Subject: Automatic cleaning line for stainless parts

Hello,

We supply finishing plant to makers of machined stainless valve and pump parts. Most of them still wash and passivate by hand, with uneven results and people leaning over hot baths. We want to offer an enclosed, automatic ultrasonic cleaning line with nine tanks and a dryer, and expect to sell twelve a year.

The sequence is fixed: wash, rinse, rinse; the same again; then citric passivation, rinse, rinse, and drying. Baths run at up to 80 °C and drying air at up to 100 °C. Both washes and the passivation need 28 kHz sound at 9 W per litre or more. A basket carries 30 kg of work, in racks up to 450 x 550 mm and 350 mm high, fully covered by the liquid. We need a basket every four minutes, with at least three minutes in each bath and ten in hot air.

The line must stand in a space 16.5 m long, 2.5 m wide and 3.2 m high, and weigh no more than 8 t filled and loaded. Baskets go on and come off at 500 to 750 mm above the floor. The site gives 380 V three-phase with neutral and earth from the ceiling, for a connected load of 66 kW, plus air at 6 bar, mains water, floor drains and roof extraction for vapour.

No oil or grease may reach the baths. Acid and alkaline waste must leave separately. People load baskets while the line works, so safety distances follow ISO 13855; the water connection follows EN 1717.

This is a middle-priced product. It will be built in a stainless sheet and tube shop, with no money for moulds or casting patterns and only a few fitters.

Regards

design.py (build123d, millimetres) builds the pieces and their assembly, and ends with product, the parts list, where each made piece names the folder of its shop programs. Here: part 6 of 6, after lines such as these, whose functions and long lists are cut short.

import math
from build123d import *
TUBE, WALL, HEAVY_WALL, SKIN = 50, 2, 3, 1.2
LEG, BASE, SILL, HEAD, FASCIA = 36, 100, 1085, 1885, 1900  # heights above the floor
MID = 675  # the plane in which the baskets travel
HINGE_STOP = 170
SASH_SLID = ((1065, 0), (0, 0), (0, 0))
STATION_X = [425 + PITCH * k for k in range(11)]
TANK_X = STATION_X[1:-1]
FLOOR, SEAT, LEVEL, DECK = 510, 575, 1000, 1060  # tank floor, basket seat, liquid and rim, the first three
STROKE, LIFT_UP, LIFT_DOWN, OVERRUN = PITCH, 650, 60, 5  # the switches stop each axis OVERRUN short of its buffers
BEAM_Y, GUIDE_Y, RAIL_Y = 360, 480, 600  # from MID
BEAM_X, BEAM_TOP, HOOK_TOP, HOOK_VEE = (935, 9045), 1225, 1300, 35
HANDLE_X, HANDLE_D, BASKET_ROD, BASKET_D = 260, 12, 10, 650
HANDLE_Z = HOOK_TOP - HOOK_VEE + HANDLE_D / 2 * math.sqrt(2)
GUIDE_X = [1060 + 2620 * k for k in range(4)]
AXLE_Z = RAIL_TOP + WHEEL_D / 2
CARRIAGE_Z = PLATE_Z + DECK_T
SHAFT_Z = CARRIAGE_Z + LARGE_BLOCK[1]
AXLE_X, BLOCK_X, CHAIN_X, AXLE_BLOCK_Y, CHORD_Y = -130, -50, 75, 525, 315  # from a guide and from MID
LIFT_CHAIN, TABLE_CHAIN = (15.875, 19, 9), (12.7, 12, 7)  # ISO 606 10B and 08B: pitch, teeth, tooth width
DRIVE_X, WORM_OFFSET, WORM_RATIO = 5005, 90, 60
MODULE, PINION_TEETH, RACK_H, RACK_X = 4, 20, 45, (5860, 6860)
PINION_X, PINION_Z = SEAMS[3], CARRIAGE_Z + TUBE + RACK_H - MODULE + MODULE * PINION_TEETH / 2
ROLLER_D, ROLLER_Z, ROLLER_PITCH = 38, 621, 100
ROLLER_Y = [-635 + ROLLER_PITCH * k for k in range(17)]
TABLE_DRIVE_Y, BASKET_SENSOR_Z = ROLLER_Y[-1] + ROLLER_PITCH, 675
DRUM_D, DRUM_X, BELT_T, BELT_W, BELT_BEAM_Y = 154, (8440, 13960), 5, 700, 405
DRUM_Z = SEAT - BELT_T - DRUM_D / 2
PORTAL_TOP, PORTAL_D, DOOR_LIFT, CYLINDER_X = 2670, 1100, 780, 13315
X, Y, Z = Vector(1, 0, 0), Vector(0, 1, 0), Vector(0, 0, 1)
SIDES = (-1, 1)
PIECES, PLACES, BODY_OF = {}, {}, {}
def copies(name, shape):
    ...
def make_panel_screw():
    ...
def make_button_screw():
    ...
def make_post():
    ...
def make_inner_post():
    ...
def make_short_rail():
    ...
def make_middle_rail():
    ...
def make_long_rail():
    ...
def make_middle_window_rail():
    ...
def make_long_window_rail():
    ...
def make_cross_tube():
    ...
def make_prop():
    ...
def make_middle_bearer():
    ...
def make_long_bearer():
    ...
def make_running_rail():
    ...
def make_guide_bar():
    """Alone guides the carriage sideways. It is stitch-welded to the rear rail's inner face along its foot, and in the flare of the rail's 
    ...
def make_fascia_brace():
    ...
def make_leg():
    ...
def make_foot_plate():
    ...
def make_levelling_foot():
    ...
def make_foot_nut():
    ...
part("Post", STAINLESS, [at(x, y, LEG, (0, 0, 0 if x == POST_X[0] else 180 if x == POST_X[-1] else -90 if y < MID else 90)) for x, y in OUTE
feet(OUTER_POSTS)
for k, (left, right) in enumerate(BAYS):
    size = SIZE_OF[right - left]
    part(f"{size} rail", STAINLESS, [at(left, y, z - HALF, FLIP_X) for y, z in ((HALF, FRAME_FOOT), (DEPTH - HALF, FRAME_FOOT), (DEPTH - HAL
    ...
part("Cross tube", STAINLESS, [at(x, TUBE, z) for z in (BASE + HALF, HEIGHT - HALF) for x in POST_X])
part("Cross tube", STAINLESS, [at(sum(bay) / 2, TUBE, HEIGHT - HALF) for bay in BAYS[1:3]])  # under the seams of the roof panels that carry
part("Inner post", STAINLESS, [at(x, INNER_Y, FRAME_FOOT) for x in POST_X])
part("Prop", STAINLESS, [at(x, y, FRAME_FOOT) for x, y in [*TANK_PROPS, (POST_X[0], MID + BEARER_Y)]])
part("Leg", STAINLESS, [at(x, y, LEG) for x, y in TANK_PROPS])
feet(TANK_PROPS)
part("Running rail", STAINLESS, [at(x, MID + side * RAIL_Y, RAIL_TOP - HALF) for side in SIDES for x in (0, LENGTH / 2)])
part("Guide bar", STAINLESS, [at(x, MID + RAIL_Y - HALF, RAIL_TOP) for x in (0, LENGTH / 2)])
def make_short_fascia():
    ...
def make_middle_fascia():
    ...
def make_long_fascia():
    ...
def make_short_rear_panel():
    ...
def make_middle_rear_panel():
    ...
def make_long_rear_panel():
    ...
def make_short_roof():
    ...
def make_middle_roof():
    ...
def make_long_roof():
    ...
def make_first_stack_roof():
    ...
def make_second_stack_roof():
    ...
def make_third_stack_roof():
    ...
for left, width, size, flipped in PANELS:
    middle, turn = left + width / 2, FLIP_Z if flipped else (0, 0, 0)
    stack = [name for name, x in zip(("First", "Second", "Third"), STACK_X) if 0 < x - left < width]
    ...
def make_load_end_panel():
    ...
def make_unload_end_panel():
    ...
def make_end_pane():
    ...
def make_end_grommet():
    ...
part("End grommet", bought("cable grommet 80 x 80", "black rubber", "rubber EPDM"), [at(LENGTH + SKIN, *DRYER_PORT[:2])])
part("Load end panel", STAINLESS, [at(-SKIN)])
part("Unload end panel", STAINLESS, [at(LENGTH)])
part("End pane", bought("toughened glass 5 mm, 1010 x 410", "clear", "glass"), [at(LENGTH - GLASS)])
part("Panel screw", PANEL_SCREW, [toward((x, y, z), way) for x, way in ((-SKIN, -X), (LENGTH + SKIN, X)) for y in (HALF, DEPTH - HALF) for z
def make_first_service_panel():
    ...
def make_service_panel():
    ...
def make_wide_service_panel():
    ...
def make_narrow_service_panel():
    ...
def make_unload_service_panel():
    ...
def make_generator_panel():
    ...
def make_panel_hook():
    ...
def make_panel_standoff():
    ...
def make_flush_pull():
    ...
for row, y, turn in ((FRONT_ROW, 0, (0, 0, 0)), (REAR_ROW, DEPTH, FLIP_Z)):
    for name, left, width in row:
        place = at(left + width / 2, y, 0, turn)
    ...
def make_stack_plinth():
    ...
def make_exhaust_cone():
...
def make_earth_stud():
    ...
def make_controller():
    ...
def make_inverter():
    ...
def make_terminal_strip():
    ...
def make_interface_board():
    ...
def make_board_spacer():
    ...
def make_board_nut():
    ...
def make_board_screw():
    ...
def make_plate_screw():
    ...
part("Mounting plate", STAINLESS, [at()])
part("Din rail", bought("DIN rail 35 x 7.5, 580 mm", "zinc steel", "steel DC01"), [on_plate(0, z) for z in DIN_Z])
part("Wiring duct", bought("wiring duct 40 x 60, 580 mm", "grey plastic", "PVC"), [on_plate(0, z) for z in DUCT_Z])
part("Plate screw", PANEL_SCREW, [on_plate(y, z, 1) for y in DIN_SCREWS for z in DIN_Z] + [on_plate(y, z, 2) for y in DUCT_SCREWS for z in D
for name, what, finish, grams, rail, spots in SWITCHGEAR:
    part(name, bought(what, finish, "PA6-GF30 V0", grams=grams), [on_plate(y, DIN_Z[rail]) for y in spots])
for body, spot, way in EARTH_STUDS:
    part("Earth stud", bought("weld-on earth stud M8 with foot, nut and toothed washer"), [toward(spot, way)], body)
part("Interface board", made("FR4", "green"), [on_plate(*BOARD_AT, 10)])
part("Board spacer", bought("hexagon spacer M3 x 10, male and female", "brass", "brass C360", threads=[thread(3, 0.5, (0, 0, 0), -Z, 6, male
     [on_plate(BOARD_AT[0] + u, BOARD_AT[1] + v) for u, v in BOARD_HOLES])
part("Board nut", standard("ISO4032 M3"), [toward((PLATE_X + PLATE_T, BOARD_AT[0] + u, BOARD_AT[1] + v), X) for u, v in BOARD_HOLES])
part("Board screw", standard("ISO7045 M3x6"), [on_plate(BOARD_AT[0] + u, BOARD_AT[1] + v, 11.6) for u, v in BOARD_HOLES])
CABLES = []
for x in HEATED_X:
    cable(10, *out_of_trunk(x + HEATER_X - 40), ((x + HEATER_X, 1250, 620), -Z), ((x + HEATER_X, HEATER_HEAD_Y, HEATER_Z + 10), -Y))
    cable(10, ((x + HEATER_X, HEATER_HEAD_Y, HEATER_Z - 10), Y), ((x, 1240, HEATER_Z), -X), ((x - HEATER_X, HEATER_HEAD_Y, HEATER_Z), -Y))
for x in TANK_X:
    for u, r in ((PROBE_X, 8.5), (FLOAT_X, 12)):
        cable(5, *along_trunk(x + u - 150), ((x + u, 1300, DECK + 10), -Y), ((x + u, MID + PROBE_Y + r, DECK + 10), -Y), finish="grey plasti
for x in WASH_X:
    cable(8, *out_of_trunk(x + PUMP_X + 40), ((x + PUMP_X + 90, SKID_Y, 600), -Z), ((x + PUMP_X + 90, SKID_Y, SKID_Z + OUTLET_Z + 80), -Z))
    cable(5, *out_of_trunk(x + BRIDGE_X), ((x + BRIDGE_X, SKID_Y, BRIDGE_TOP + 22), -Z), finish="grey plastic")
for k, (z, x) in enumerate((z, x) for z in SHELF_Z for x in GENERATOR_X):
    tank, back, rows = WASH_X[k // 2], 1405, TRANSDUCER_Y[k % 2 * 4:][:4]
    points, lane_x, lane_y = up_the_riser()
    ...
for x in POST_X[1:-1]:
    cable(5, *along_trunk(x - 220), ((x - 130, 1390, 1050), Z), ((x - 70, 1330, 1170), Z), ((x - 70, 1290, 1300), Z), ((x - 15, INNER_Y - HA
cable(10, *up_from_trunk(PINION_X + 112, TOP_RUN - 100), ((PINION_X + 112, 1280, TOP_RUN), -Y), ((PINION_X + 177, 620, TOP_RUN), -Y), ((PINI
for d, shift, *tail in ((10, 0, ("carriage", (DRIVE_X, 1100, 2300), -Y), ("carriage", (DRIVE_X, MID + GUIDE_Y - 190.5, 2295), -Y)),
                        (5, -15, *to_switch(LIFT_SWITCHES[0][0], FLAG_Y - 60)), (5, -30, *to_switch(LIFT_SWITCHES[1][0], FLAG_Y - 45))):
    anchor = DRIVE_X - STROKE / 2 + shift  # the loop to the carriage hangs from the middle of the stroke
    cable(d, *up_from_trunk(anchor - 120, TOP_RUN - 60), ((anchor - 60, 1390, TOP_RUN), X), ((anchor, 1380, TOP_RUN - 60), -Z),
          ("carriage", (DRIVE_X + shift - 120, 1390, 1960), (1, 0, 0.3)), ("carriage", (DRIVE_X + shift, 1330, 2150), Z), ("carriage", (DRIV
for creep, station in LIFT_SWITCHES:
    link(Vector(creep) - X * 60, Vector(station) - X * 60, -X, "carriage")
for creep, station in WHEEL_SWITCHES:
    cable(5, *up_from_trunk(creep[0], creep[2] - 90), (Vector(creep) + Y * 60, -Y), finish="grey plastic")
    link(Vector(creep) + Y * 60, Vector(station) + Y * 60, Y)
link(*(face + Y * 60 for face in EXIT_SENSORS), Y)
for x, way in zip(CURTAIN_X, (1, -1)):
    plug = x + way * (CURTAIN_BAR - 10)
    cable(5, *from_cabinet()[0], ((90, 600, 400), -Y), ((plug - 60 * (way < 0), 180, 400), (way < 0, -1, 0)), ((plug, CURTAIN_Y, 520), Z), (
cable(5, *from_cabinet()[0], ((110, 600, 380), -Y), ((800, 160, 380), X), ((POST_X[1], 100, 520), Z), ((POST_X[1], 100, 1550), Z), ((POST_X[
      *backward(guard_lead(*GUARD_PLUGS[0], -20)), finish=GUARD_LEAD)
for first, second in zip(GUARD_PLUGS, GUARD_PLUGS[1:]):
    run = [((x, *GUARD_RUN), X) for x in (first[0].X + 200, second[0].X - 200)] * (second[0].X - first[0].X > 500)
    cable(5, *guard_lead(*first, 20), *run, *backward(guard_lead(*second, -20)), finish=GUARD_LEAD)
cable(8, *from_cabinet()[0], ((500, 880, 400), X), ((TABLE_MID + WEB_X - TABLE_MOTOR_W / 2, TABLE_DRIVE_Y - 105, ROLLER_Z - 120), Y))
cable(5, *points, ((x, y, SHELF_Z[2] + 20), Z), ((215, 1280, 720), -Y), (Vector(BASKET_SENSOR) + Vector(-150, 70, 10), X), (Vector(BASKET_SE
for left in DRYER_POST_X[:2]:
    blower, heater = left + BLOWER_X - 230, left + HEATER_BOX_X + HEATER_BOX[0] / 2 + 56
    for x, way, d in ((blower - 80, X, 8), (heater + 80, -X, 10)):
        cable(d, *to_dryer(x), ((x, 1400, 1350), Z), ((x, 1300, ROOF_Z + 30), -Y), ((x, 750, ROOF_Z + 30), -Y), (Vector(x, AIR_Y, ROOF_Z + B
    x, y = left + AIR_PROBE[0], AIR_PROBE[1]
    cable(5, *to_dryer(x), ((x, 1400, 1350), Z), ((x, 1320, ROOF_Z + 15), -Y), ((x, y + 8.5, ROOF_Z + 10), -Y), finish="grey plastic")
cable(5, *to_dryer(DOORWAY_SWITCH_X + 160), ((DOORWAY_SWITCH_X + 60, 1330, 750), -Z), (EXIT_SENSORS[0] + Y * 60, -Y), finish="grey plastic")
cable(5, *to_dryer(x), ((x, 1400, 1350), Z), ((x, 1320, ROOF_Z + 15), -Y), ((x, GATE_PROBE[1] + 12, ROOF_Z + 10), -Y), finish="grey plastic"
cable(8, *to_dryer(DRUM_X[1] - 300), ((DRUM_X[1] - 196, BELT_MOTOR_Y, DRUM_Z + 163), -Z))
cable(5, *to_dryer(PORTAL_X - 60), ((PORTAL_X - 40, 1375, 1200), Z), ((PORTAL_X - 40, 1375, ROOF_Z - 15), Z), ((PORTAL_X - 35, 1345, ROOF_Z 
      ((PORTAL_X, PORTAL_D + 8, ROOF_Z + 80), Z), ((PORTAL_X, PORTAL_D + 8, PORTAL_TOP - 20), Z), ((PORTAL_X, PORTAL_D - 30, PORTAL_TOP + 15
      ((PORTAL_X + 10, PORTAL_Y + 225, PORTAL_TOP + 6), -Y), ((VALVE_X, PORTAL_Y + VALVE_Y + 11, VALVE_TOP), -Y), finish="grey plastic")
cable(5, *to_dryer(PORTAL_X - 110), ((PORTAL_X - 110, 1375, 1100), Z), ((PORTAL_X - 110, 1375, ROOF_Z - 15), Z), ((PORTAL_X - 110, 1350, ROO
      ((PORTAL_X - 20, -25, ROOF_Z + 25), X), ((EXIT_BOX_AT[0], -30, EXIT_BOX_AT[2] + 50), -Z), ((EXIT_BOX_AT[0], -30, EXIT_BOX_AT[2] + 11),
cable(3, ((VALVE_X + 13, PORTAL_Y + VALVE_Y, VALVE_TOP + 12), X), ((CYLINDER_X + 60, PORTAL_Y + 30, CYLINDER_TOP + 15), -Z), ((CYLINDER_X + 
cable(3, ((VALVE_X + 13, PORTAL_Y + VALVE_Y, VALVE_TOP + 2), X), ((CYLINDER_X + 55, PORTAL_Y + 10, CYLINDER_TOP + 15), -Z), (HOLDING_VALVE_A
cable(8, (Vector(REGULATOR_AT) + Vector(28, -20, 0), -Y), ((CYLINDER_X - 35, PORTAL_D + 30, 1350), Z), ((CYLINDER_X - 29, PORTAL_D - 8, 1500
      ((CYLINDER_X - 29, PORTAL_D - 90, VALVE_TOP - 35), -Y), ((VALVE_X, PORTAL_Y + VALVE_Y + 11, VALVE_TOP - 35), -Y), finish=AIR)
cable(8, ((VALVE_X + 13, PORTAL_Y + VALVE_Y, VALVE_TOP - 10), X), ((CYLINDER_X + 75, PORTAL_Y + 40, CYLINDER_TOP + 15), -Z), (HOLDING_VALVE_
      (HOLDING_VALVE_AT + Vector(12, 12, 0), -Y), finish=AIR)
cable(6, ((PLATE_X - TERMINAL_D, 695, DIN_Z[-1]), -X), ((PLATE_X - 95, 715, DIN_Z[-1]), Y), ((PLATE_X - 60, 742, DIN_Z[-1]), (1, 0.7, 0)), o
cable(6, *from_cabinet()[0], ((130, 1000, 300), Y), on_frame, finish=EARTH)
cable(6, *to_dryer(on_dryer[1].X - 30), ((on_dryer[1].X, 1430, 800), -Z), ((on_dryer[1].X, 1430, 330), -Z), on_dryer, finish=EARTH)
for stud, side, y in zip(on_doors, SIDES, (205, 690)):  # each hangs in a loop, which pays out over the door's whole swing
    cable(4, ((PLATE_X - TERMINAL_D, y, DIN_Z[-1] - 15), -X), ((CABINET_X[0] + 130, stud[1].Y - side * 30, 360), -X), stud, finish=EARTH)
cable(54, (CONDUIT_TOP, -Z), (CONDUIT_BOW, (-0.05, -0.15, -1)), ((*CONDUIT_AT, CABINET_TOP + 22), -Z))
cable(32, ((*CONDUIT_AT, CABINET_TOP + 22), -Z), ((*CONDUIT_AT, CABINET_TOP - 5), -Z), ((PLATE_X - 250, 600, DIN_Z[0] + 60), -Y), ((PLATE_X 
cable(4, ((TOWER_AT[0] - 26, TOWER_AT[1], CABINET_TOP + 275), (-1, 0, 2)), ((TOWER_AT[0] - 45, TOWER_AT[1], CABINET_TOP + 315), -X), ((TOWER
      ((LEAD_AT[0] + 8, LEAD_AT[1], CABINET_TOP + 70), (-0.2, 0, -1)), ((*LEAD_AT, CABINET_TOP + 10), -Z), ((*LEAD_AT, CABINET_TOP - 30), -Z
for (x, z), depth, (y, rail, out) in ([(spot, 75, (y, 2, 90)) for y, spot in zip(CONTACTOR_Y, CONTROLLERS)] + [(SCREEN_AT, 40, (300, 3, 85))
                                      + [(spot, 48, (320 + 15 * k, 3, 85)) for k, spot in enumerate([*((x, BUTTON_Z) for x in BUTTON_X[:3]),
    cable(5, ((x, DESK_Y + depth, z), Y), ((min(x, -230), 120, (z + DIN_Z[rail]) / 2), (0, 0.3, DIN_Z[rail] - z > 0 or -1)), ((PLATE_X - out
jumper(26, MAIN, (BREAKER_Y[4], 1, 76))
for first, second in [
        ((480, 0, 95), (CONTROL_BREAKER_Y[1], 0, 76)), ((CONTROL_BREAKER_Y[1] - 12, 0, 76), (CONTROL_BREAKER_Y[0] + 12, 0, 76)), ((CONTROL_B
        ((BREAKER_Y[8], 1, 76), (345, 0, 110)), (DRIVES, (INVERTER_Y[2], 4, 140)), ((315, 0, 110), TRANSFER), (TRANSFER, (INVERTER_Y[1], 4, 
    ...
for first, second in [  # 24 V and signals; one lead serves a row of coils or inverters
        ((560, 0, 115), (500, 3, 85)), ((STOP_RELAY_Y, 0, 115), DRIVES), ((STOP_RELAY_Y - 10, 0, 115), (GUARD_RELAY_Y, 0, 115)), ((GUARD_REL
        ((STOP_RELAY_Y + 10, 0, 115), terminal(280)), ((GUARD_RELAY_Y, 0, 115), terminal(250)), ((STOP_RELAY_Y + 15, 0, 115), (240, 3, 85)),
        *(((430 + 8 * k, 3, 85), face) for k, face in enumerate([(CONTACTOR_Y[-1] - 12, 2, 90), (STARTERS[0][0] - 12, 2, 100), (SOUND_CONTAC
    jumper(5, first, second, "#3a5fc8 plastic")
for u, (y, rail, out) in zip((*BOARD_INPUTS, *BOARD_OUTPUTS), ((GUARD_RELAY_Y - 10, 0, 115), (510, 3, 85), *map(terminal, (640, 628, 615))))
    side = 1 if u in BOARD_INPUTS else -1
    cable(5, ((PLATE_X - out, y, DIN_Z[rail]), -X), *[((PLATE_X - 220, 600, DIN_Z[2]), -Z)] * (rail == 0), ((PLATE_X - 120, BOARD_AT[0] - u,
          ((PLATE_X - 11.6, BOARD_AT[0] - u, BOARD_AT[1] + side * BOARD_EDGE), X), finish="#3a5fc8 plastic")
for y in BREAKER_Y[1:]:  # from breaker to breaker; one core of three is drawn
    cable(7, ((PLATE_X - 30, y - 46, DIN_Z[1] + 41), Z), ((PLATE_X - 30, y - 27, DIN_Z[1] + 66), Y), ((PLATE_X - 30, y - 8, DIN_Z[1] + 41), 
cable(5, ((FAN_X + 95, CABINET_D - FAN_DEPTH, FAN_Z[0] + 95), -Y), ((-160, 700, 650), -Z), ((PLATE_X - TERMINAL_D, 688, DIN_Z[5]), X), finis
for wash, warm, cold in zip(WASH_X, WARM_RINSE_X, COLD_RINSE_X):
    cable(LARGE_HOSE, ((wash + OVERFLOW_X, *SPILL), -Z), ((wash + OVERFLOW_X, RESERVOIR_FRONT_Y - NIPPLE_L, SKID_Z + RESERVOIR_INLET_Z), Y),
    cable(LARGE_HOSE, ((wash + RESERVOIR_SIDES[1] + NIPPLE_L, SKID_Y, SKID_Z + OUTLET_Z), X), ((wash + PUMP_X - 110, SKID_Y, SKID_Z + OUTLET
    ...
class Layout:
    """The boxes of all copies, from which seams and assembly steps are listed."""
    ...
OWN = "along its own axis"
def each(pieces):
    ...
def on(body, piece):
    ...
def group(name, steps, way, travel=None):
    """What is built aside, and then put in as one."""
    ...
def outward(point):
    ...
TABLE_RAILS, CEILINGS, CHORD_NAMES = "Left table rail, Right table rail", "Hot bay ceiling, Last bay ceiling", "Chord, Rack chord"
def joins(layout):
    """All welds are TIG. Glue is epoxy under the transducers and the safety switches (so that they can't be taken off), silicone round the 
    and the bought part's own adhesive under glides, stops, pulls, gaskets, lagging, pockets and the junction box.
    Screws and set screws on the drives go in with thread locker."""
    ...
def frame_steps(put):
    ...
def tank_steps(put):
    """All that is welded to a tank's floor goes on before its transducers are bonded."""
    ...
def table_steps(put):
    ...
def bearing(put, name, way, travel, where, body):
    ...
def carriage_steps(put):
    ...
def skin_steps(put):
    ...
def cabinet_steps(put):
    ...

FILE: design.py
def dryer_steps(put):
    steps = [*put("Dryer post, Exit post", Z, 1500), *put("Hot bay rail, Last bay rail, Exit rail", outward, 100), *put("Dryer tie", Z, 1200, lambda p: p.Z < SILL), *put("Leg, Foot plate, Foot nut, Levelling foot", -Z, 120),
             *put("Tunnel floor, Return runner, Wear strip", Z, 1200, lambda p: p.Z < BELT_BEAM_Z),
             *put("Belt beam, Take up arm, Bed tie, Bed runner, Wear strip, Take up lug, Belt motor plate, Switch bracket", Z, 1200),
             *put("Wear cap", lambda p: X if p.Z < BELT_BEAM_Z else -X, RUNNER_L + 500), *put("Exit stop", Z, 1200)]
    for x, name in zip(DRUM_X, ("tail drum", "head drum")):
        ends = [step for side in SIDES for step in bearing(put, "Block", Y * side, 150, lambda p: abs(p.X - x) < 30 and side * (p.Y - MID) > 0, name)]
        steps += group(name, [*put("Drum tube", Z, 50, body=name), *put("Tail shaft, Head shaft", Y, 1000, body=name), *put("Drum disc", outward, 200, body=name), *put("Drum lagging", Y, 1000, body=name), *ends,
                              *put("Shaft coupling", Y, 150, body=name), *put("Cross pin", X, 80, body=name)], Z, 200)
    for side, name in SIDE_NAME.items():
        steps += group(f"{name} take-up", put("Take up bolt, Take up nut", -X, 40, lambda p: side * (p.Y - MID) > 0), X, 50)
    steps += [*put("Nip guard", Z, 200), *put("Basket sensor, Sensor nut", OWN, 70), *put("Belt motor, Belt output", Y, 150, unit=True), *put("Block washer, Beam bolt, Beam nut", OWN, 60), *put("Axle bolt", OWN, 30),
              *put("Mesh belt", in_place="threaded"),
              *put(f"Tunnel wall, {CEILINGS}, Air duct, Dryer tie", Z, 1200), *group("strip curtain", put("Strip rail, Strip curtain", -Z, 40), -X, 100),
              *put("Dryer skirt, Exit skirt, Earth stud", outward, 100),
              *put("Exit end skirt", X, 50), *put("Portal post, Portal bar", Z, 100), *put("Portal brace, Gate guide", X, 100), *group("tunnel end", put("Tunnel end, End wool", -X, 50), [X * 25, Z * 900]),
              *group("gate", [*put("Gate, Gate lug", X, 50), *put("Gate rail, Gate strips", -Z, 40), *put("Gate wool", -X, 50)], Z, 2200),
              *group("cylinder", [*put("Gate cylinder, Gate piston", Z, 50, unit=True), *put("Gate nut", -Z, 50, lambda p: p.Z > LUG_Z), *put("Holding valve", X, 50)], Z, 1800),
              *put("Cylinder plate", Z, 100), *put("Exit box, Exit lamp", -Y, 80), *put("Stop button", X, 80),
              *put("Gate nut", [-Z * 17, X * 60, Z * 100]), *put("Flange screw", OWN, 40), *put("Gate valve, Bushing screw", Z, 50),
              *put("Hot bay roof wool, Last bay roof wool", Z, 100), *put("Hot bay wall wool, Last bay wall wool", outward, 100)]
    for k, (left, right) in enumerate(DRYER_BAYS, 1):
        here = lambda p: left < p.X < right
        steps += group(f"rear skin {k}", put("Hot bay panel, Last bay panel, Dryer trunk", Y, 50, lambda p: here(p) and p.Y > MID), Y, 100)
        steps += group(f"roof {k}", [*put("Hot bay roof, Last bay roof", Z, 50, here), *put("Probe socket", -Z, 30, here), *put("Heater box end, Heater box wool, Heater box, Heater box lid", Z, 400, here)], Z, 100)
    steps += [*put("Hot bay panel, Last bay panel, Dryer handle", -Y, 100), *put("Air heater", X, 500), *put("Blower", [-X * 40, Z * 400]), *put("Temperature probe, Basket probe", Z, 400), *put("Air regulator", X, 100),
              *put("Dryer screw", OWN, 1000, lambda p: ROOF_Z - 10 < p.Z < ROOF_Z + 10 and p.X < PORTAL_X - TUBE), *put("Dryer screw", OWN, 20)]
    return group("dryer", steps, X, 1000)


if __name__ == "__main__":
    assembly = Compound(children=[
        *copies("Post", make_post()),  # Post
        *copies("Foot plate", make_foot_plate()),  # Foot plate
        *copies("Levelling foot", make_levelling_foot()),  # Levelling foot
        *copies("Foot nut", make_foot_nut()),  # Foot nut
        *copies("Short rail", make_short_rail()),  # Short rail
        *copies("Long rail", make_long_rail()),  # Long rail
        *copies("Long window rail", make_long_window_rail()),  # Long window rail
        *copies("Long bearer", make_long_bearer()),  # Long bearer
        *copies("Fascia brace", make_fascia_brace()),  # Fascia brace
        *copies("Middle rail", make_middle_rail()),  # Middle rail
        *copies("Middle window rail", make_middle_window_rail()),  # Middle window rail
        *copies("Middle bearer", make_middle_bearer()),  # Middle bearer
        *copies("Cross tube", make_cross_tube()),  # Cross tube
        *copies("Inner post", make_inner_post()),  # Inner post
        *copies("Prop", make_prop()),  # Prop
        *copies("Leg", make_leg()),  # Leg
        *copies("Running rail", make_running_rail()),  # Running rail
        *copies("Guide bar", make_guide_bar()),  # Guide bar
        *copies("Short fascia", make_short_fascia()),  # Short fascia
        *copies("Short rear panel", make_short_rear_panel()),  # Short rear panel
        *copies("Short roof", make_short_roof()),  # Short roof
        *copies("Panel screw", make_panel_screw()),  # Panel screw
        *copies("Long fascia", make_long_fascia()),  # Long fascia
        *copies("Long rear panel", make_long_rear_panel()),  # Long rear panel
        *copies("First stack roof", make_first_stack_roof()),  # First stack roof
        *copies("Long roof", make_long_roof()),  # Long roof
        *copies("Second stack roof", make_second_stack_roof()),  # Second stack roof
        *copies("Middle fascia", make_middle_fascia()),  # Middle fascia
        *copies("Middle rear panel", make_middle_rear_panel()),  # Middle rear panel
        *copies("Middle roof", make_middle_roof()),  # Middle roof
        *copies("Third stack roof", make_third_stack_roof()),  # Third stack roof
        *copies("End grommet", make_end_grommet()),  # End grommet
        *copies("Load end panel", make_load_end_panel()),  # Load end panel
        *copies("Unload end panel", make_unload_end_panel()),  # Unload end panel
        *copies("End pane", make_end_pane()),  # End pane
        *copies("First service panel", make_first_service_panel()),  # First service panel
        *copies("Panel hook", make_panel_hook()),  # Panel hook
        *copies("Flush pull", make_flush_pull()),  # Flush pull
        *copies("Panel standoff", make_panel_standoff()),  # Panel standoff
        *copies("Button screw", make_button_screw()),  # Button screw
        *copies("Service panel", make_service_panel()),  # Service panel
        *copies("Wide service panel", make_wide_service_panel()),  # Wide service panel
        *copies("Narrow service panel", make_narrow_service_panel()),  # Narrow service panel
        *copies("Unload service panel", make_unload_service_panel()),  # Unload service panel
        *copies("Generator panel", make_generator_panel()),  # Generator panel
        *copies("Stack plinth", make_stack_plinth()),  # Stack plinth
        *copies("Exhaust cone", make_exhaust_cone()),  # Exhaust cone
        *copies("Long track", make_long_track()),  # Long track
        *copies("Jamb", make_jamb()),  # Jamb
        *copies("Window packer", make_window_packer()),  # Window packer
        *copies("Window screw", make_window_screw()),  # Window screw
        *copies("Sash glide", make_sash_glide()),  # Sash glide
        *copies("Sash stop", make_sash_stop()),  # Sash stop
        *copies("Long sash rail", make_long_sash_rail()),  # Long sash rail
        *copies("Sash stile", make_sash_stile()),  # Sash stile
        *copies("Long pane", make_long_pane()),  # Long pane
        *copies("Sash pull", make_sash_pull()),  # Sash pull
        *copies("Sash magnet", make_sash_magnet()),  # Sash magnet
        *copies("Sash switch", make_sash_switch()),  # Sash switch
        *copies("Pull stile", make_pull_stile()),  # Pull stile
        *copies("Finger cup", make_finger_cup()),  # Finger cup
        *copies("Middle track", make_middle_track()),  # Middle track
        *copies("Middle sash rail", make_middle_sash_rail()),  # Middle sash rail
        *copies("Middle pane", make_middle_pane()),  # Middle pane
        *copies("Unload door", make_unload_door()),  # Unload door
        *copies("Hinge block", make_hinge_block()),  # Hinge block
        *copies("Hinge leaf", make_hinge_leaf()),  # Hinge leaf
        *copies("Unload leaf", make_unload_leaf()),  # Unload leaf
        *copies("Door pull", make_door_pull()),  # Door pull
        *copies("Door switch", make_door_switch()),  # Door switch
        *copies("Door magnet", make_door_magnet()),  # Door magnet
        *copies("Tube lamp", make_tube_lamp()),  # Tube lamp
        *copies("Curtain lug", make_curtain_lug()),  # Curtain lug
        *copies("Light curtain", make_light_curtain()),  # Light curtain
        *copies("Heated trough", make_heated_trough()),  # Heated trough
        *copies("Rinse trough", make_rinse_trough()),  # Rinse trough
        *copies("Tank end", make_tank_end()),  # Tank end
        *copies("Weir", make_weir()),  # Weir
        *copies("High weir", make_high_weir()),  # High weir
        *copies("Tank rim", make_tank_rim()),  # Tank rim
        *copies("Basket seat", make_basket_seat()),  # Basket seat
        *copies("Seat guide", make_seat_guide()),  # Seat guide
        *copies("Hose nipple", make_hose_nipple()),  # Hose nipple
        *copies("Outfall pipe", make_outfall_pipe()),  # Outfall pipe
        *copies("Check valve", make_check_valve()),  # Check valve
        *copies("Backflow preventer", make_backflow_preventer()),  # Backflow preventer
        *copies("Inlet cap", make_inlet_cap()),  # Inlet cap
        *copies("Drain valve", make_drain_valve()),  # Drain valve
        *copies("Fill valve", make_fill_valve()),  # Fill valve
        *copies("Drop pipe", make_drop_pipe()),  # Drop pipe
        *copies("Drain header", make_drain_header()),  # Drain header
        *copies("Fill header", make_fill_header()),  # Fill header
        *copies("Drain cap", make_drain_cap()),  # Drain cap
        *copies("Fill cap", make_fill_cap()),  # Fill cap
        *copies("Heater socket", make_heater_socket()),  # Heater socket
        *copies("Heater", make_heater()),  # Heater
        *copies("Probe socket", make_probe_socket()),  # Probe socket
        *copies("Temperature probe", make_temperature_probe()),  # Temperature probe
        *copies("Level probe", make_level_probe()),  # Level probe
        *copies("Transducer stud", make_transducer_stud()),  # Transducer stud
        *copies("Transducer", make_transducer()),  # Transducer
        *copies("Cover standoff", make_cover_standoff()),  # Cover standoff
        *copies("Transducer cover", make_transducer_cover()),  # Transducer cover
        *copies("Cover screw", make_cover_screw()),  # Cover screw
        *copies("Cover grommet", make_cover_grommet()),  # Cover grommet
        *copies("Long apron", make_long_apron()),  # Long apron
        *copies("Middle apron", make_middle_apron()),  # Middle apron
        *copies("Splash guard", make_splash_guard()),  # Splash guard
        *copies("Splash wall", make_splash_wall()),  # Splash wall
        *copies("Cable trunk", make_cable_trunk()),  # Cable trunk

        *copies("Pump skid", make_pump_skid()),  # Pump skid
        *copies("Reservoir", make_reservoir()),  # Reservoir
        *copies("Reservoir front", make_reservoir_front()),  # Reservoir front
        *copies("Reservoir end", make_reservoir_end()),  # Reservoir end
        *copies("Spill valve", make_spill_valve()),  # Spill valve
        *copies("Reservoir valve", make_reservoir_valve()),  # Reservoir valve
        *copies("Drain nipple", make_drain_nipple()),  # Drain nipple
        *copies("Probe bridge", make_probe_bridge()),  # Probe bridge
        *copies("Pump", make_pump()),  # Pump
        *copies("Filter", make_filter()),  # Filter
        *copies("Unit bolt", make_unit_bolt()),  # Unit bolt
        *copies("Generator shelf", make_generator_shelf()),  # Generator shelf
        *copies("Shelf grommet", make_shelf_grommet()),  # Shelf grommet
        *copies("Generator", make_generator()),  # Generator
        *copies("Guide plate", make_guide_plate()),  # Guide plate
        *copies("Rack chord", make_rack_chord()),  # Rack chord
        *copies("Chord", make_chord()),  # Chord
        *copies("Carriage tie", make_carriage_tie()),  # Carriage tie
        *copies("Drive tie", make_drive_tie()),  # Drive tie
        *copies("Reducer plate", make_reducer_plate()),  # Reducer plate
        *copies("Drive tray", make_drive_tray()),  # Drive tray
        *copies("Rack tray", make_rack_tray()),  # Rack tray
        *copies("Tray hanger", make_tray_hanger()),  # Tray hanger
        *copies("Axle", make_axle()),  # Axle
        *copies("Wheel", make_wheel()),  # Wheel
        *copies("Set screw", make_set_screw()),  # Set screw
        *copies("Axle housing", make_axle_housing()),  # Axle housing
        *copies("Axle insert", make_axle_insert()),  # Axle insert
        *copies("Lock screw", make_lock_screw()),  # Lock screw
        *copies("Axle bolt", make_axle_bolt()),  # Axle bolt
        *copies("Stop block", make_stop_block()),  # Stop block
        *copies("Rail buffer", make_rail_buffer()),  # Rail buffer
        *copies("Switch plate", make_switch_plate()),  # Switch plate
        *copies("Sensor", make_sensor()),  # Sensor
        *copies("Sensor nut", make_sensor_nut()),  # Sensor nut
        *copies("Rack", make_rack()),  # Rack
        *copies("Rack bolt", make_rack_bolt()),  # Rack bolt
        *copies("Motor hanger", make_motor_hanger()),  # Motor hanger
        *copies("Traverse motor", make_traverse_motor()),  # Traverse motor
        *copies("Traverse output", make_traverse_output()),  # Traverse output
        *copies("Flange screw", make_flange_screw()),  # Flange screw
        *copies("Pinion", make_pinion()),  # Pinion
        *copies("Lift motor", make_lift_motor()),  # Lift motor
        *copies("Lift rotor", make_lift_rotor()),  # Lift rotor
        *copies("Lift output", make_lift_output()),  # Lift output
        *copies("Front reducer", make_front_reducer()),  # Front reducer
        *copies("Front worm", make_front_worm()),  # Front worm
        *copies("Front output", make_front_output()),  # Front output
        *copies("Cross shaft", make_cross_shaft()),  # Cross shaft
        *copies("Key", make_key()),  # Key
        *copies("Sleeve coupling", make_sleeve_coupling()),  # Sleeve coupling
        *copies("Left line shaft", make_left_line_shaft()),  # Left line shaft
        *copies("Right line shaft", make_right_line_shaft()),  # Right line shaft
        *copies("Shaft coupling", make_shaft_coupling()),  # Shaft coupling
        *copies("Lift sprocket", make_lift_sprocket()),  # Lift sprocket
        *copies("Cross pin", make_cross_pin()),  # Cross pin
        *copies("Block housing", make_block_housing()),  # Block housing
        *copies("Block insert", make_block_insert()),  # Block insert
        *copies("Block washer", make_block_washer()),  # Block washer
        *copies("Block bolt", make_block_bolt()),  # Block bolt
        *copies("Lift beam", make_lift_beam()),  # Lift beam
        *copies("Hook", make_hook()),  # Hook
        *copies("Guide shaft", make_guide_shaft()),  # Guide shaft
        *copies("Guide socket", make_guide_socket()),  # Guide socket
        *copies("Guide washer", make_guide_washer()),  # Guide washer
        *copies("Guide bolt", make_guide_bolt()),  # Guide bolt
        *copies("Top buffer", make_top_buffer()),  # Top buffer
        *copies("Guide buffer", make_guide_buffer()),  # Guide buffer
        *copies("Idler bracket", make_idler_bracket()),  # Idler bracket
        *copies("Idler lug", make_idler_lug()),  # Idler lug
        *copies("Idler nut", make_idler_nut()),  # Idler nut
        *copies("Chain guard", make_chain_guard()),  # Chain guard
        *copies("Idler hub", make_idler_hub()),  # Idler hub
        *copies("Idler", make_idler()),  # Idler
        *copies("Idler bolt", make_idler_bolt()),  # Idler bolt
        *copies("Lift chain", make_lift_chain()),  # Lift chain
        *copies("Beam bracket", make_beam_bracket()),  # Beam bracket
        *copies("Linear bushing", make_linear_bushing()),  # Linear bushing
        *copies("Bushing screw", make_bushing_screw()),  # Bushing screw
        *copies("Chain anchor", make_chain_anchor()),  # Chain anchor
        *copies("Clamp backer", make_clamp_backer()),  # Clamp backer
        *copies("Chain clamp", make_chain_clamp()),  # Chain clamp
        *copies("Chain pin", make_chain_pin()),  # Chain pin
        *copies("Clamp spacer", make_clamp_spacer()),  # Clamp spacer
        *copies("Clamp screw", make_clamp_screw()),  # Clamp screw
        *copies("Switch flag", make_switch_flag()),  # Switch flag
        *copies("Switch bracket", make_switch_bracket()),  # Switch bracket
        *copies("Basket tray", make_basket_tray()),  # Basket tray
        *copies("Basket ring", make_basket_ring()),  # Basket ring
        *copies("Basket hoop", make_basket_hoop()),  # Basket hoop
        *copies("Basket handle", make_basket_handle()),  # Basket handle
        *copies("Handle collar", make_handle_collar()),  # Handle collar
        *copies("Tray rod", make_tray_rod()),  # Tray rod
        *copies("Table bearer", make_table_bearer()),  # Table bearer
        *copies("Load bay panel", make_load_bay_panel()),  # Load bay panel
        *copies("Left table rail", make_left_table_rail()),  # Left table rail
        *copies("Right table rail", make_right_table_rail()),  # Right table rail
        *copies("Left rail cover", make_left_rail_cover()),  # Left rail cover
        *copies("Right rail cover", make_right_rail_cover()),  # Right rail cover
        *copies("Table tie", make_table_tie()),  # Table tie
        *copies("Basket stop", make_basket_stop()),  # Basket stop
        *copies("Basket guide", make_basket_guide()),  # Basket guide
        *copies("Nose plate", make_nose_plate()),  # Nose plate
        *copies("Nose cover", make_nose_cover()),  # Nose cover
        *copies("Rail cover screw", make_rail_cover_screw()),  # Rail cover screw
        *copies("Rail cover nut", make_rail_cover_nut()),  # Rail cover nut
        *copies("Table nut", make_table_nut()),  # Table nut
        *copies("Table bolt", make_table_bolt()),  # Table bolt
        *copies("Roller tube", make_roller_tube()),  # Roller tube
        *copies("Roller stub", make_roller_stub()),  # Roller stub
        *copies("Roller bush", make_roller_bush()),  # Roller bush
        *copies("Roller sprocket", make_roller_sprocket()),  # Roller sprocket
        *copies("Roller collar", make_roller_collar()),  # Roller collar
        *copies("Table chain", make_table_chain()),  # Table chain
        *copies("Table motor", make_table_motor()),  # Table motor
        *copies("Table output", make_table_output()),  # Table output
        *copies("Drive sprocket", make_drive_sprocket()),  # Drive sprocket
        *copies("Table motor screw", make_table_motor_screw()),  # Table motor screw
        *copies("Basket sensor", make_basket_sensor()),  # Basket sensor
        *copies("Dryer post", make_dryer_post()),  # Dryer post
        *copies("Exit post", make_exit_post()),  # Exit post
        *copies("Exit rail", make_exit_rail()),  # Exit rail
        *copies("Dryer tie", make_dryer_tie()),  # Dryer tie
        *copies("Hot bay rail", make_hot_bay_rail()),  # Hot bay rail
        *copies("Hot bay panel", make_hot_bay_panel()),  # Hot bay panel
        *copies("Dryer trunk", make_dryer_trunk()),  # Dryer trunk
        *copies("Hot bay roof", make_hot_bay_roof()),  # Hot bay roof
        *copies("Hot bay ceiling", make_hot_bay_ceiling()),  # Hot bay ceiling
        *copies("Hot bay wall wool", make_hot_bay_wall_wool()),  # Hot bay wall wool
        *copies("Hot bay roof wool", make_hot_bay_roof_wool()),  # Hot bay roof wool
        *copies("Dryer screw", make_dryer_screw()),  # Dryer screw
        *copies("Air duct", make_air_duct()),  # Air duct
        *copies("Heater box", make_heater_box()),  # Heater box
        *copies("Heater box end", make_heater_box_end()),  # Heater box end
        *copies("Heater box wool", make_heater_box_wool()),  # Heater box wool
        *copies("Heater box lid", make_heater_box_lid()),  # Heater box lid
        *copies("Air heater", make_air_heater()),  # Air heater
        *copies("Blower", make_blower()),  # Blower
        *copies("Last bay rail", make_last_bay_rail()),  # Last bay rail
        *copies("Last bay panel", make_last_bay_panel()),  # Last bay panel
        *copies("Last bay roof", make_last_bay_roof()),  # Last bay roof
        *copies("Last bay ceiling", make_last_bay_ceiling()),  # Last bay ceiling
        *copies("Last bay wall wool", make_last_bay_wall_wool()),  # Last bay wall wool
        *copies("Last bay roof wool", make_last_bay_roof_wool()),  # Last bay roof wool
        *copies("Tunnel floor", make_tunnel_floor()),  # Tunnel floor
        *copies("Tunnel wall", make_tunnel_wall()),  # Tunnel wall
        *copies("Dryer skirt", make_dryer_skirt()),  # Dryer skirt
        *copies("Exit skirt", make_exit_skirt()),  # Exit skirt
        *copies("Exit end skirt", make_exit_end_skirt()),  # Exit end skirt
        *copies("Dryer handle", make_dryer_handle()),  # Dryer handle
        *copies("Basket probe", make_basket_probe()),  # Basket probe
        *copies("Strip rail", make_strip_rail()),  # Strip rail
        *copies("Strip curtain", make_strip_curtain()),  # Strip curtain
        *copies("Belt beam", make_belt_beam()),  # Belt beam
        *copies("Bed tie", make_bed_tie()),  # Bed tie
        *copies("Bed runner", make_bed_runner()),  # Bed runner
        *copies("Return runner", make_return_runner()),  # Return runner
        *copies("Wear strip", make_wear_strip()),  # Wear strip
        *copies("Wear cap", make_wear_cap()),  # Wear cap
        *copies("Tail shaft", make_tail_shaft()),  # Tail shaft
        *copies("Drum tube", make_drum_tube()),  # Drum tube
        *copies("Drum lagging", make_drum_lagging()),  # Drum lagging
        *copies("Drum disc", make_drum_disc()),  # Drum disc
        *copies("Beam bolt", make_beam_bolt()),  # Beam bolt
        *copies("Beam nut", make_beam_nut()),  # Beam nut
        *copies("Head shaft", make_head_shaft()),  # Head shaft
        *copies("Take up lug", make_take_up_lug()),  # Take up lug
        *copies("Take up arm", make_take_up_arm()),  # Take up arm
        *copies("Take up bolt", make_take_up_bolt()),  # Take up bolt
        *copies("Take up nut", make_take_up_nut()),  # Take up nut
        *copies("Nip guard", make_nip_guard()),  # Nip guard
        *copies("Exit stop", make_exit_stop()),  # Exit stop
        *copies("Mesh belt", make_mesh_belt()),  # Mesh belt
        *copies("Belt motor plate", make_belt_motor_plate()),  # Belt motor plate
        *copies("Belt motor", make_belt_motor()),  # Belt motor
        *copies("Belt output", make_belt_output()),  # Belt output
        *copies("Portal post", make_portal_post()),  # Portal post
        *copies("Tunnel end", make_tunnel_end()),  # Tunnel end
        *copies("End wool", make_end_wool()),  # End wool
        *copies("Portal bar", make_portal_bar()),  # Portal bar
        *copies("Portal brace", make_portal_brace()),  # Portal brace
        *copies("Gate guide", make_gate_guide()),  # Gate guide
        *copies("Gate", make_gate()),  # Gate
        *copies("Gate wool", make_gate_wool()),  # Gate wool
        *copies("Gate rail", make_gate_rail()),  # Gate rail
        *copies("Gate strips", make_gate_strips()),  # Gate strips
        *copies("Gate lug", make_gate_lug()),  # Gate lug
        *copies("Gate nut", make_gate_nut()),  # Gate nut
        *copies("Cylinder plate", make_cylinder_plate()),  # Cylinder plate
        *copies("Gate cylinder", make_gate_cylinder()),  # Gate cylinder
        *copies("Gate piston", make_gate_piston()),  # Gate piston
        *copies("Gate valve", make_gate_valve()),  # Gate valve
        *copies("Holding valve", make_holding_valve()),  # Holding valve
        *copies("Air regulator", make_air_regulator()),  # Air regulator
        *copies("Exit box", make_exit_box()),  # Exit box
        *copies("Cabinet sill", make_cabinet_sill()),  # Cabinet sill
        *copies("Cabinet tie", make_cabinet_tie()),  # Cabinet tie
        *copies("Cabinet floor", make_cabinet_floor()),  # Cabinet floor
        *copies("Cabinet shell", make_cabinet_shell()),  # Cabinet shell
        *copies("Cabinet top", make_cabinet_top()),  # Cabinet top
        *copies("Cabinet lintel", make_cabinet_lintel()),  # Cabinet lintel
        *copies("Front cabinet door", make_front_cabinet_door()),  # Front cabinet door
        *copies("Rear cabinet door", make_rear_cabinet_door()),  # Rear cabinet door
        *copies("Cabinet gasket", make_cabinet_gasket()),  # Cabinet gasket
        *copies("Door lip", make_door_lip()),  # Door lip
        *copies("Door lock", make_door_lock()),  # Door lock
        *copies("Lock cam", make_lock_cam()),  # Lock cam
        *copies("Cabinet mullion", make_cabinet_mullion()),  # Cabinet mullion
        *copies("Mullion lug", make_mullion_lug()),  # Mullion lug
        *copies("Document pocket", make_document_pocket()),  # Document pocket
        *copies("Operator panel", make_operator_panel()),  # Operator panel
        *copies("Amber lamp", make_amber_lamp()),  # Amber lamp
        *copies("Green lamp", make_green_lamp()),  # Green lamp
        *copies("Red lamp", make_red_lamp()),  # Red lamp
        *copies("Start button", make_start_button()),  # Start button
        *copies("Mode switch", make_mode_switch()),  # Mode switch
        *copies("Reset button", make_reset_button()),  # Reset button
        *copies("Stop button", make_stop_button()),  # Stop button
        *copies("Buzzer", make_buzzer()),  # Buzzer
        *copies("Temperature controller", make_temperature_controller()),  # Temperature controller
        *copies("Controller display", make_controller_display()),  # Controller display
        *copies("Touch panel", make_touch_panel()),  # Touch panel
        *copies("Touch glass", make_touch_glass()),  # Touch glass
        *copies("Exit lamp", make_exit_lamp()),  # Exit lamp
        *copies("Tower base", make_tower_base()),  # Tower base
        *copies("Tower green", make_tower_green()),  # Tower green
        *copies("Tower red", make_tower_red()),  # Tower red
        *copies("Conduit fitting", make_conduit_fitting()),  # Conduit fitting
        *copies("Lead grommet", make_lead_grommet()),  # Lead grommet
        *copies("Port grommet", make_port_grommet()),  # Port grommet
        *copies("Junction box", make_junction_box()),  # Junction box
        *copies("Filter fan", make_filter_fan()),  # Filter fan
        *copies("Outlet filter", make_outlet_filter()),  # Outlet filter
        *copies("Mounting plate", make_mounting_plate()),  # Mounting plate
        *copies("Din rail", make_din_rail()),  # Din rail
        *copies("Wiring duct", make_wiring_duct()),  # Wiring duct
        *copies("Plate screw", make_plate_screw()),  # Plate screw
        *copies("Main breaker", make_main_breaker()),  # Main breaker
        *copies("Power supply", make_power_supply()),  # Power supply
        *copies("Safety relay", make_safety_relay()),  # Safety relay
        *copies("Drive contactor", make_drive_contactor()),  # Drive contactor
        *copies("Branch breaker", make_branch_breaker()),  # Branch breaker
        *copies("Motor starter", make_motor_starter()),  # Motor starter
        *copies("Contactor", make_contactor()),  # Contactor
        *copies("Controller", make_controller()),  # Controller
        *copies("Inverter", make_inverter()),  # Inverter
        *copies("Terminal strip", make_terminal_strip()),  # Terminal strip
        *copies("Earth stud", make_earth_stud()),  # Earth stud
        *copies("Interface board", make_interface_board()),  # Interface board
        *copies("Board spacer", make_board_spacer()),  # Board spacer
        *copies("Board nut", make_board_nut()),  # Board nut
        *copies("Board screw", make_board_screw()),  # Board screw
    ])
    layout = Layout(assembly.children)
    LIFT_TURN = math.degrees(1 / pitch_radius(LIFT_CHAIN))  # of a line shaft for each mm of lift
    PICK_UP = ROLLER_Z + ROLLER_D / 2 - SEAT + 1  # the lift at which a basket leaves the rollers
    FIRST = lambda body, piece: on(body, piece)[0]

    def hinge(name, parent, point, axis, **words):
        return {"name": name, "type": "hinge", "on": parent, "moves": name, "at": tuple(point), "axis": tuple(axis), **words}

    def slide(name, parent, body, point, axis, span, **words):
        return {"name": name, "type": "slide", "on": parent, "moves": body, "at": tuple(point), "axis": tuple(axis), "range": span, **words}

    product = {
        "name": "Automatic nine-tank ultrasonic cleaning line",
        "yearly": 12,

        "pieces": PIECES,
        "bodies": {body: [name for name in BODY_OF if BODY_OF[name] == body] * (body != "frame") for body in dict.fromkeys(BODY_OF.values())},
        "joins": joins(layout),
        "joints": [
            slide("traverse", "frame", "carriage", (DRIVE_X, MID, CARRIAGE_Z), X, [-STROKE - OVERRUN, OVERRUN], lifts_off=True, after={"lift": LIFT_UP}),
            slide("lift", "carriage", "rear beam", (GUIDE_X[1], MID + GUIDE_Y, BEAM_TOP), Z, [-LIFT_DOWN, LIFT_UP]),
            slide("front lift", "carriage", "front beam", (GUIDE_X[1], MID - GUIDE_Y, BEAM_TOP), Z, [-LIFT_DOWN, LIFT_UP]),
            hinge("pinion", "frame", (PINION_X, RACK_Y, PINION_Z), Y),
            hinge("lift rotor", "carriage", (DRIVE_X, MID, WORM_Z), Y),
            *(hinge(f"axle {k}", "carriage", (x + AXLE_X, MID, AXLE_Z), Y) for k, x in enumerate(GUIDE_X, 1)),
            *(hinge(f"{name} shaft", "carriage", (DRIVE_X, MID + side * GUIDE_Y, SHAFT_Z), X) for side, name in SIDE_NAME.items()),
            *(hinge(f"{name} idler {k}", "carriage", (x + CHAIN_X, MID + side * GUIDE_Y, IDLER_Z), X) for side, name in SIDE_NAME.items() for k, x in enumerate(GUIDE_X, 1)),
            *(slide(f"basket {k}", "rear beam", f"basket {k}", (x, MID + BEAM_Y, HANDLE_Z), Z, [0, LIFT_DOWN], loose=True) for k, x in enumerate(TANK_X, 1)),
            {**hinge("table drive", "frame", (TABLE_MID + TABLE_CHAIN_X, TABLE_DRIVE_Y, ROLLER_Z), -X), "name": "infeed"},
            *(hinge(f"roller {k}", "frame", (TABLE_MID, y, ROLLER_Z), -X) for k, y in enumerate(ROLLER_Y, 1)),
            {**hinge("head drum", "frame", (DRUM_X[1], MID, DRUM_Z), Y), "name": "dryer belt"},
            hinge("tail drum", "frame", (DRUM_X[0], MID, DRUM_Z), Y),
            slide("dryer door", "frame", "gate", (CYLINDER_X, PORTAL_Y, LUG_Z), Z, [0, DOOR_LIFT]),
            *(slide(body, "frame", body, point, X, span, lifts_off=True) for body, point, span in SASHES),
            hinge("unload door", "frame", (*UNLOAD_PINS[0], HEAD), -Z, range=[-HINGE_STOP, 0], holds_by=["Door switch-1", "Door magnet-1"]),
            hinge("unload leaf", "frame", (*UNLOAD_PINS[1], HEAD), Z, range=[0, HINGE_STOP], holds_by=["Door switch-2", "Door magnet-2"]),
            hinge("front cabinet door", "frame", (*CABINET_PINS[0], SILL), Z, range=[0, HINGE_STOP], after={"rear cabinet door": 100}),
            hinge("rear cabinet door", "frame", (*CABINET_PINS[1], SILL), -Z, range=[0, HINGE_STOP]),
            hinge("cabinet lock", "rear cabinet door", LOCK_AT.position, X, range=[0, 90], holds_by=["Door lock-1", "Lock cam-1"]),
        ],
        "couples": [
            {"follows": "pinion", "drive": "traverse", "ratio": -math.degrees(2 / (MODULE * PINION_TEETH)), "between": ["Pinion-1", "Rack-1"]},
            *({"follows": f"axle {k}", "drive": "traverse", "between": [FIRST(f"axle {k}", "Wheel"), f"Running rail-{(k + 1) // 2}"], "friction": True} for k in range(1, 5)),
            {"follows": "rear shaft", "drive": "lift", "ratio": -LIFT_TURN, "between": [FIRST("rear shaft", "Lift sprocket"), FIRST("rear beam", "Clamp backer")], "belt": "Lift chain-5"},
            {"follows": "lift rotor", "drive": "rear shaft", "ratio": WORM_RATIO, "between": ["Lift rotor-1", "Lift output-1"], "unit": True},
            {"follows": "front shaft", "drive": "lift rotor", "ratio": -1 / WORM_RATIO, "between": ["Front output-1", "Front worm-1"], "unit": True},
            {"follows": "front lift", "drive": "front shaft", "ratio": 1 / LIFT_TURN, "between": [FIRST("front beam", "Clamp backer"), FIRST("front shaft", "Lift sprocket")], "belt": "Lift chain-1"},
            *({"follows": f"{name} idler {k}", "drive": f"{name} shaft", "between": [f"Idler-{n}", f"Lift sprocket-{n}"], "belt": f"Lift chain-{n}"}
              for n, (name, k) in enumerate(((name, k) for name in SIDE_NAME.values() for k in range(1, 5)), 1)),
            *({"follows": f"roller {k}", "drive": "infeed", "between": [f"Roller sprocket-{k}", "Drive sprocket-1"], "belt": "Table chain-1"} for k in range(1, len(ROLLER_Y) + 1)),
            {"follows": "tail drum", "drive": "dryer belt", "between": ["Drum lagging-1", "Drum lagging-2"], "belt": "Mesh belt-1"},
        ],
        "followers": [{"joint": f"basket {k}", "between": [f"Basket tray-{k}", f"Basket seat-{2 * k}"], "toward": -1} for k in range(1, len(TANK_X) + 1)],
        "drives": [
            {"joint": "traverse", "by": ["Traverse motor-1", "Traverse output-1"], "rated": 2800, "peak": 4200, "speed": 195, "brake": True},
            {"joint": "lift", "by": ["Lift motor-1", "Lift rotor-1"], "rated": 7500, "peak": 11000, "speed": 118, "brake": True},
            {"joint": "infeed", "by": ["Table motor-1", "Table output-1"], "rated": 35, "peak": 50, "speed": 210},
            {"joint": "dryer belt", "by": ["Belt motor-1", "Belt output-1"], "rated": 400, "peak": 600, "speed": 14},
            {"joint": "dryer door", "by": ["Gate cylinder-1", "Gate piston-1"], "rated": 247, "peak": 247, "speed": 200},
        ],
        "tools": [{"on": on(f"{name} beam", "Hook")[9], "at": (STATION_X[5] + HANDLE_X, MID + side * BEAM_Y, HANDLE_Z), "payload_kg": 150} for side, name in SIDE_NAME.items()],
        "cables": CABLES,
        "order": [step for stage in (frame_steps, tank_steps, table_steps, carriage_steps, skin_steps, cabinet_steps, dryer_steps) for step in stage(layout.put)],
        "show": [
            {"move": {"left sash 1": -SASH_SLID[0][0], "unload door": -HINGE_STOP, "infeed": 720}, "seconds": 1},
            {"move": {"lift": LIFT_UP - OVERRUN}, "seconds": 0.7},
            {"move": {"traverse": -STROKE}, "seconds": 0.7},
            {"move": {"lift": PICK_UP}, "seconds": 0.7},
            {"move": {"lift": LIFT_UP - OVERRUN, "dryer door": DOOR_LIFT}, "seconds": 1.2},
            {"move": {"traverse": 0, "dryer belt": 90}, "seconds": 1.2},
            {"move": {"lift": 0, "dryer belt": 180}, "seconds": 1.2},
        ],
        "spec": {
            "grams": 4400000,
            "volts": 380,
            "watts": 66000,
            "hot": {**dict.fromkeys(each("Heater"), 95), **dict.fromkeys(each("Air heater"), 250)},  # sheaths; the baths run at 20 to 80 C, the dryer at 60 to 100 C
        },
    }
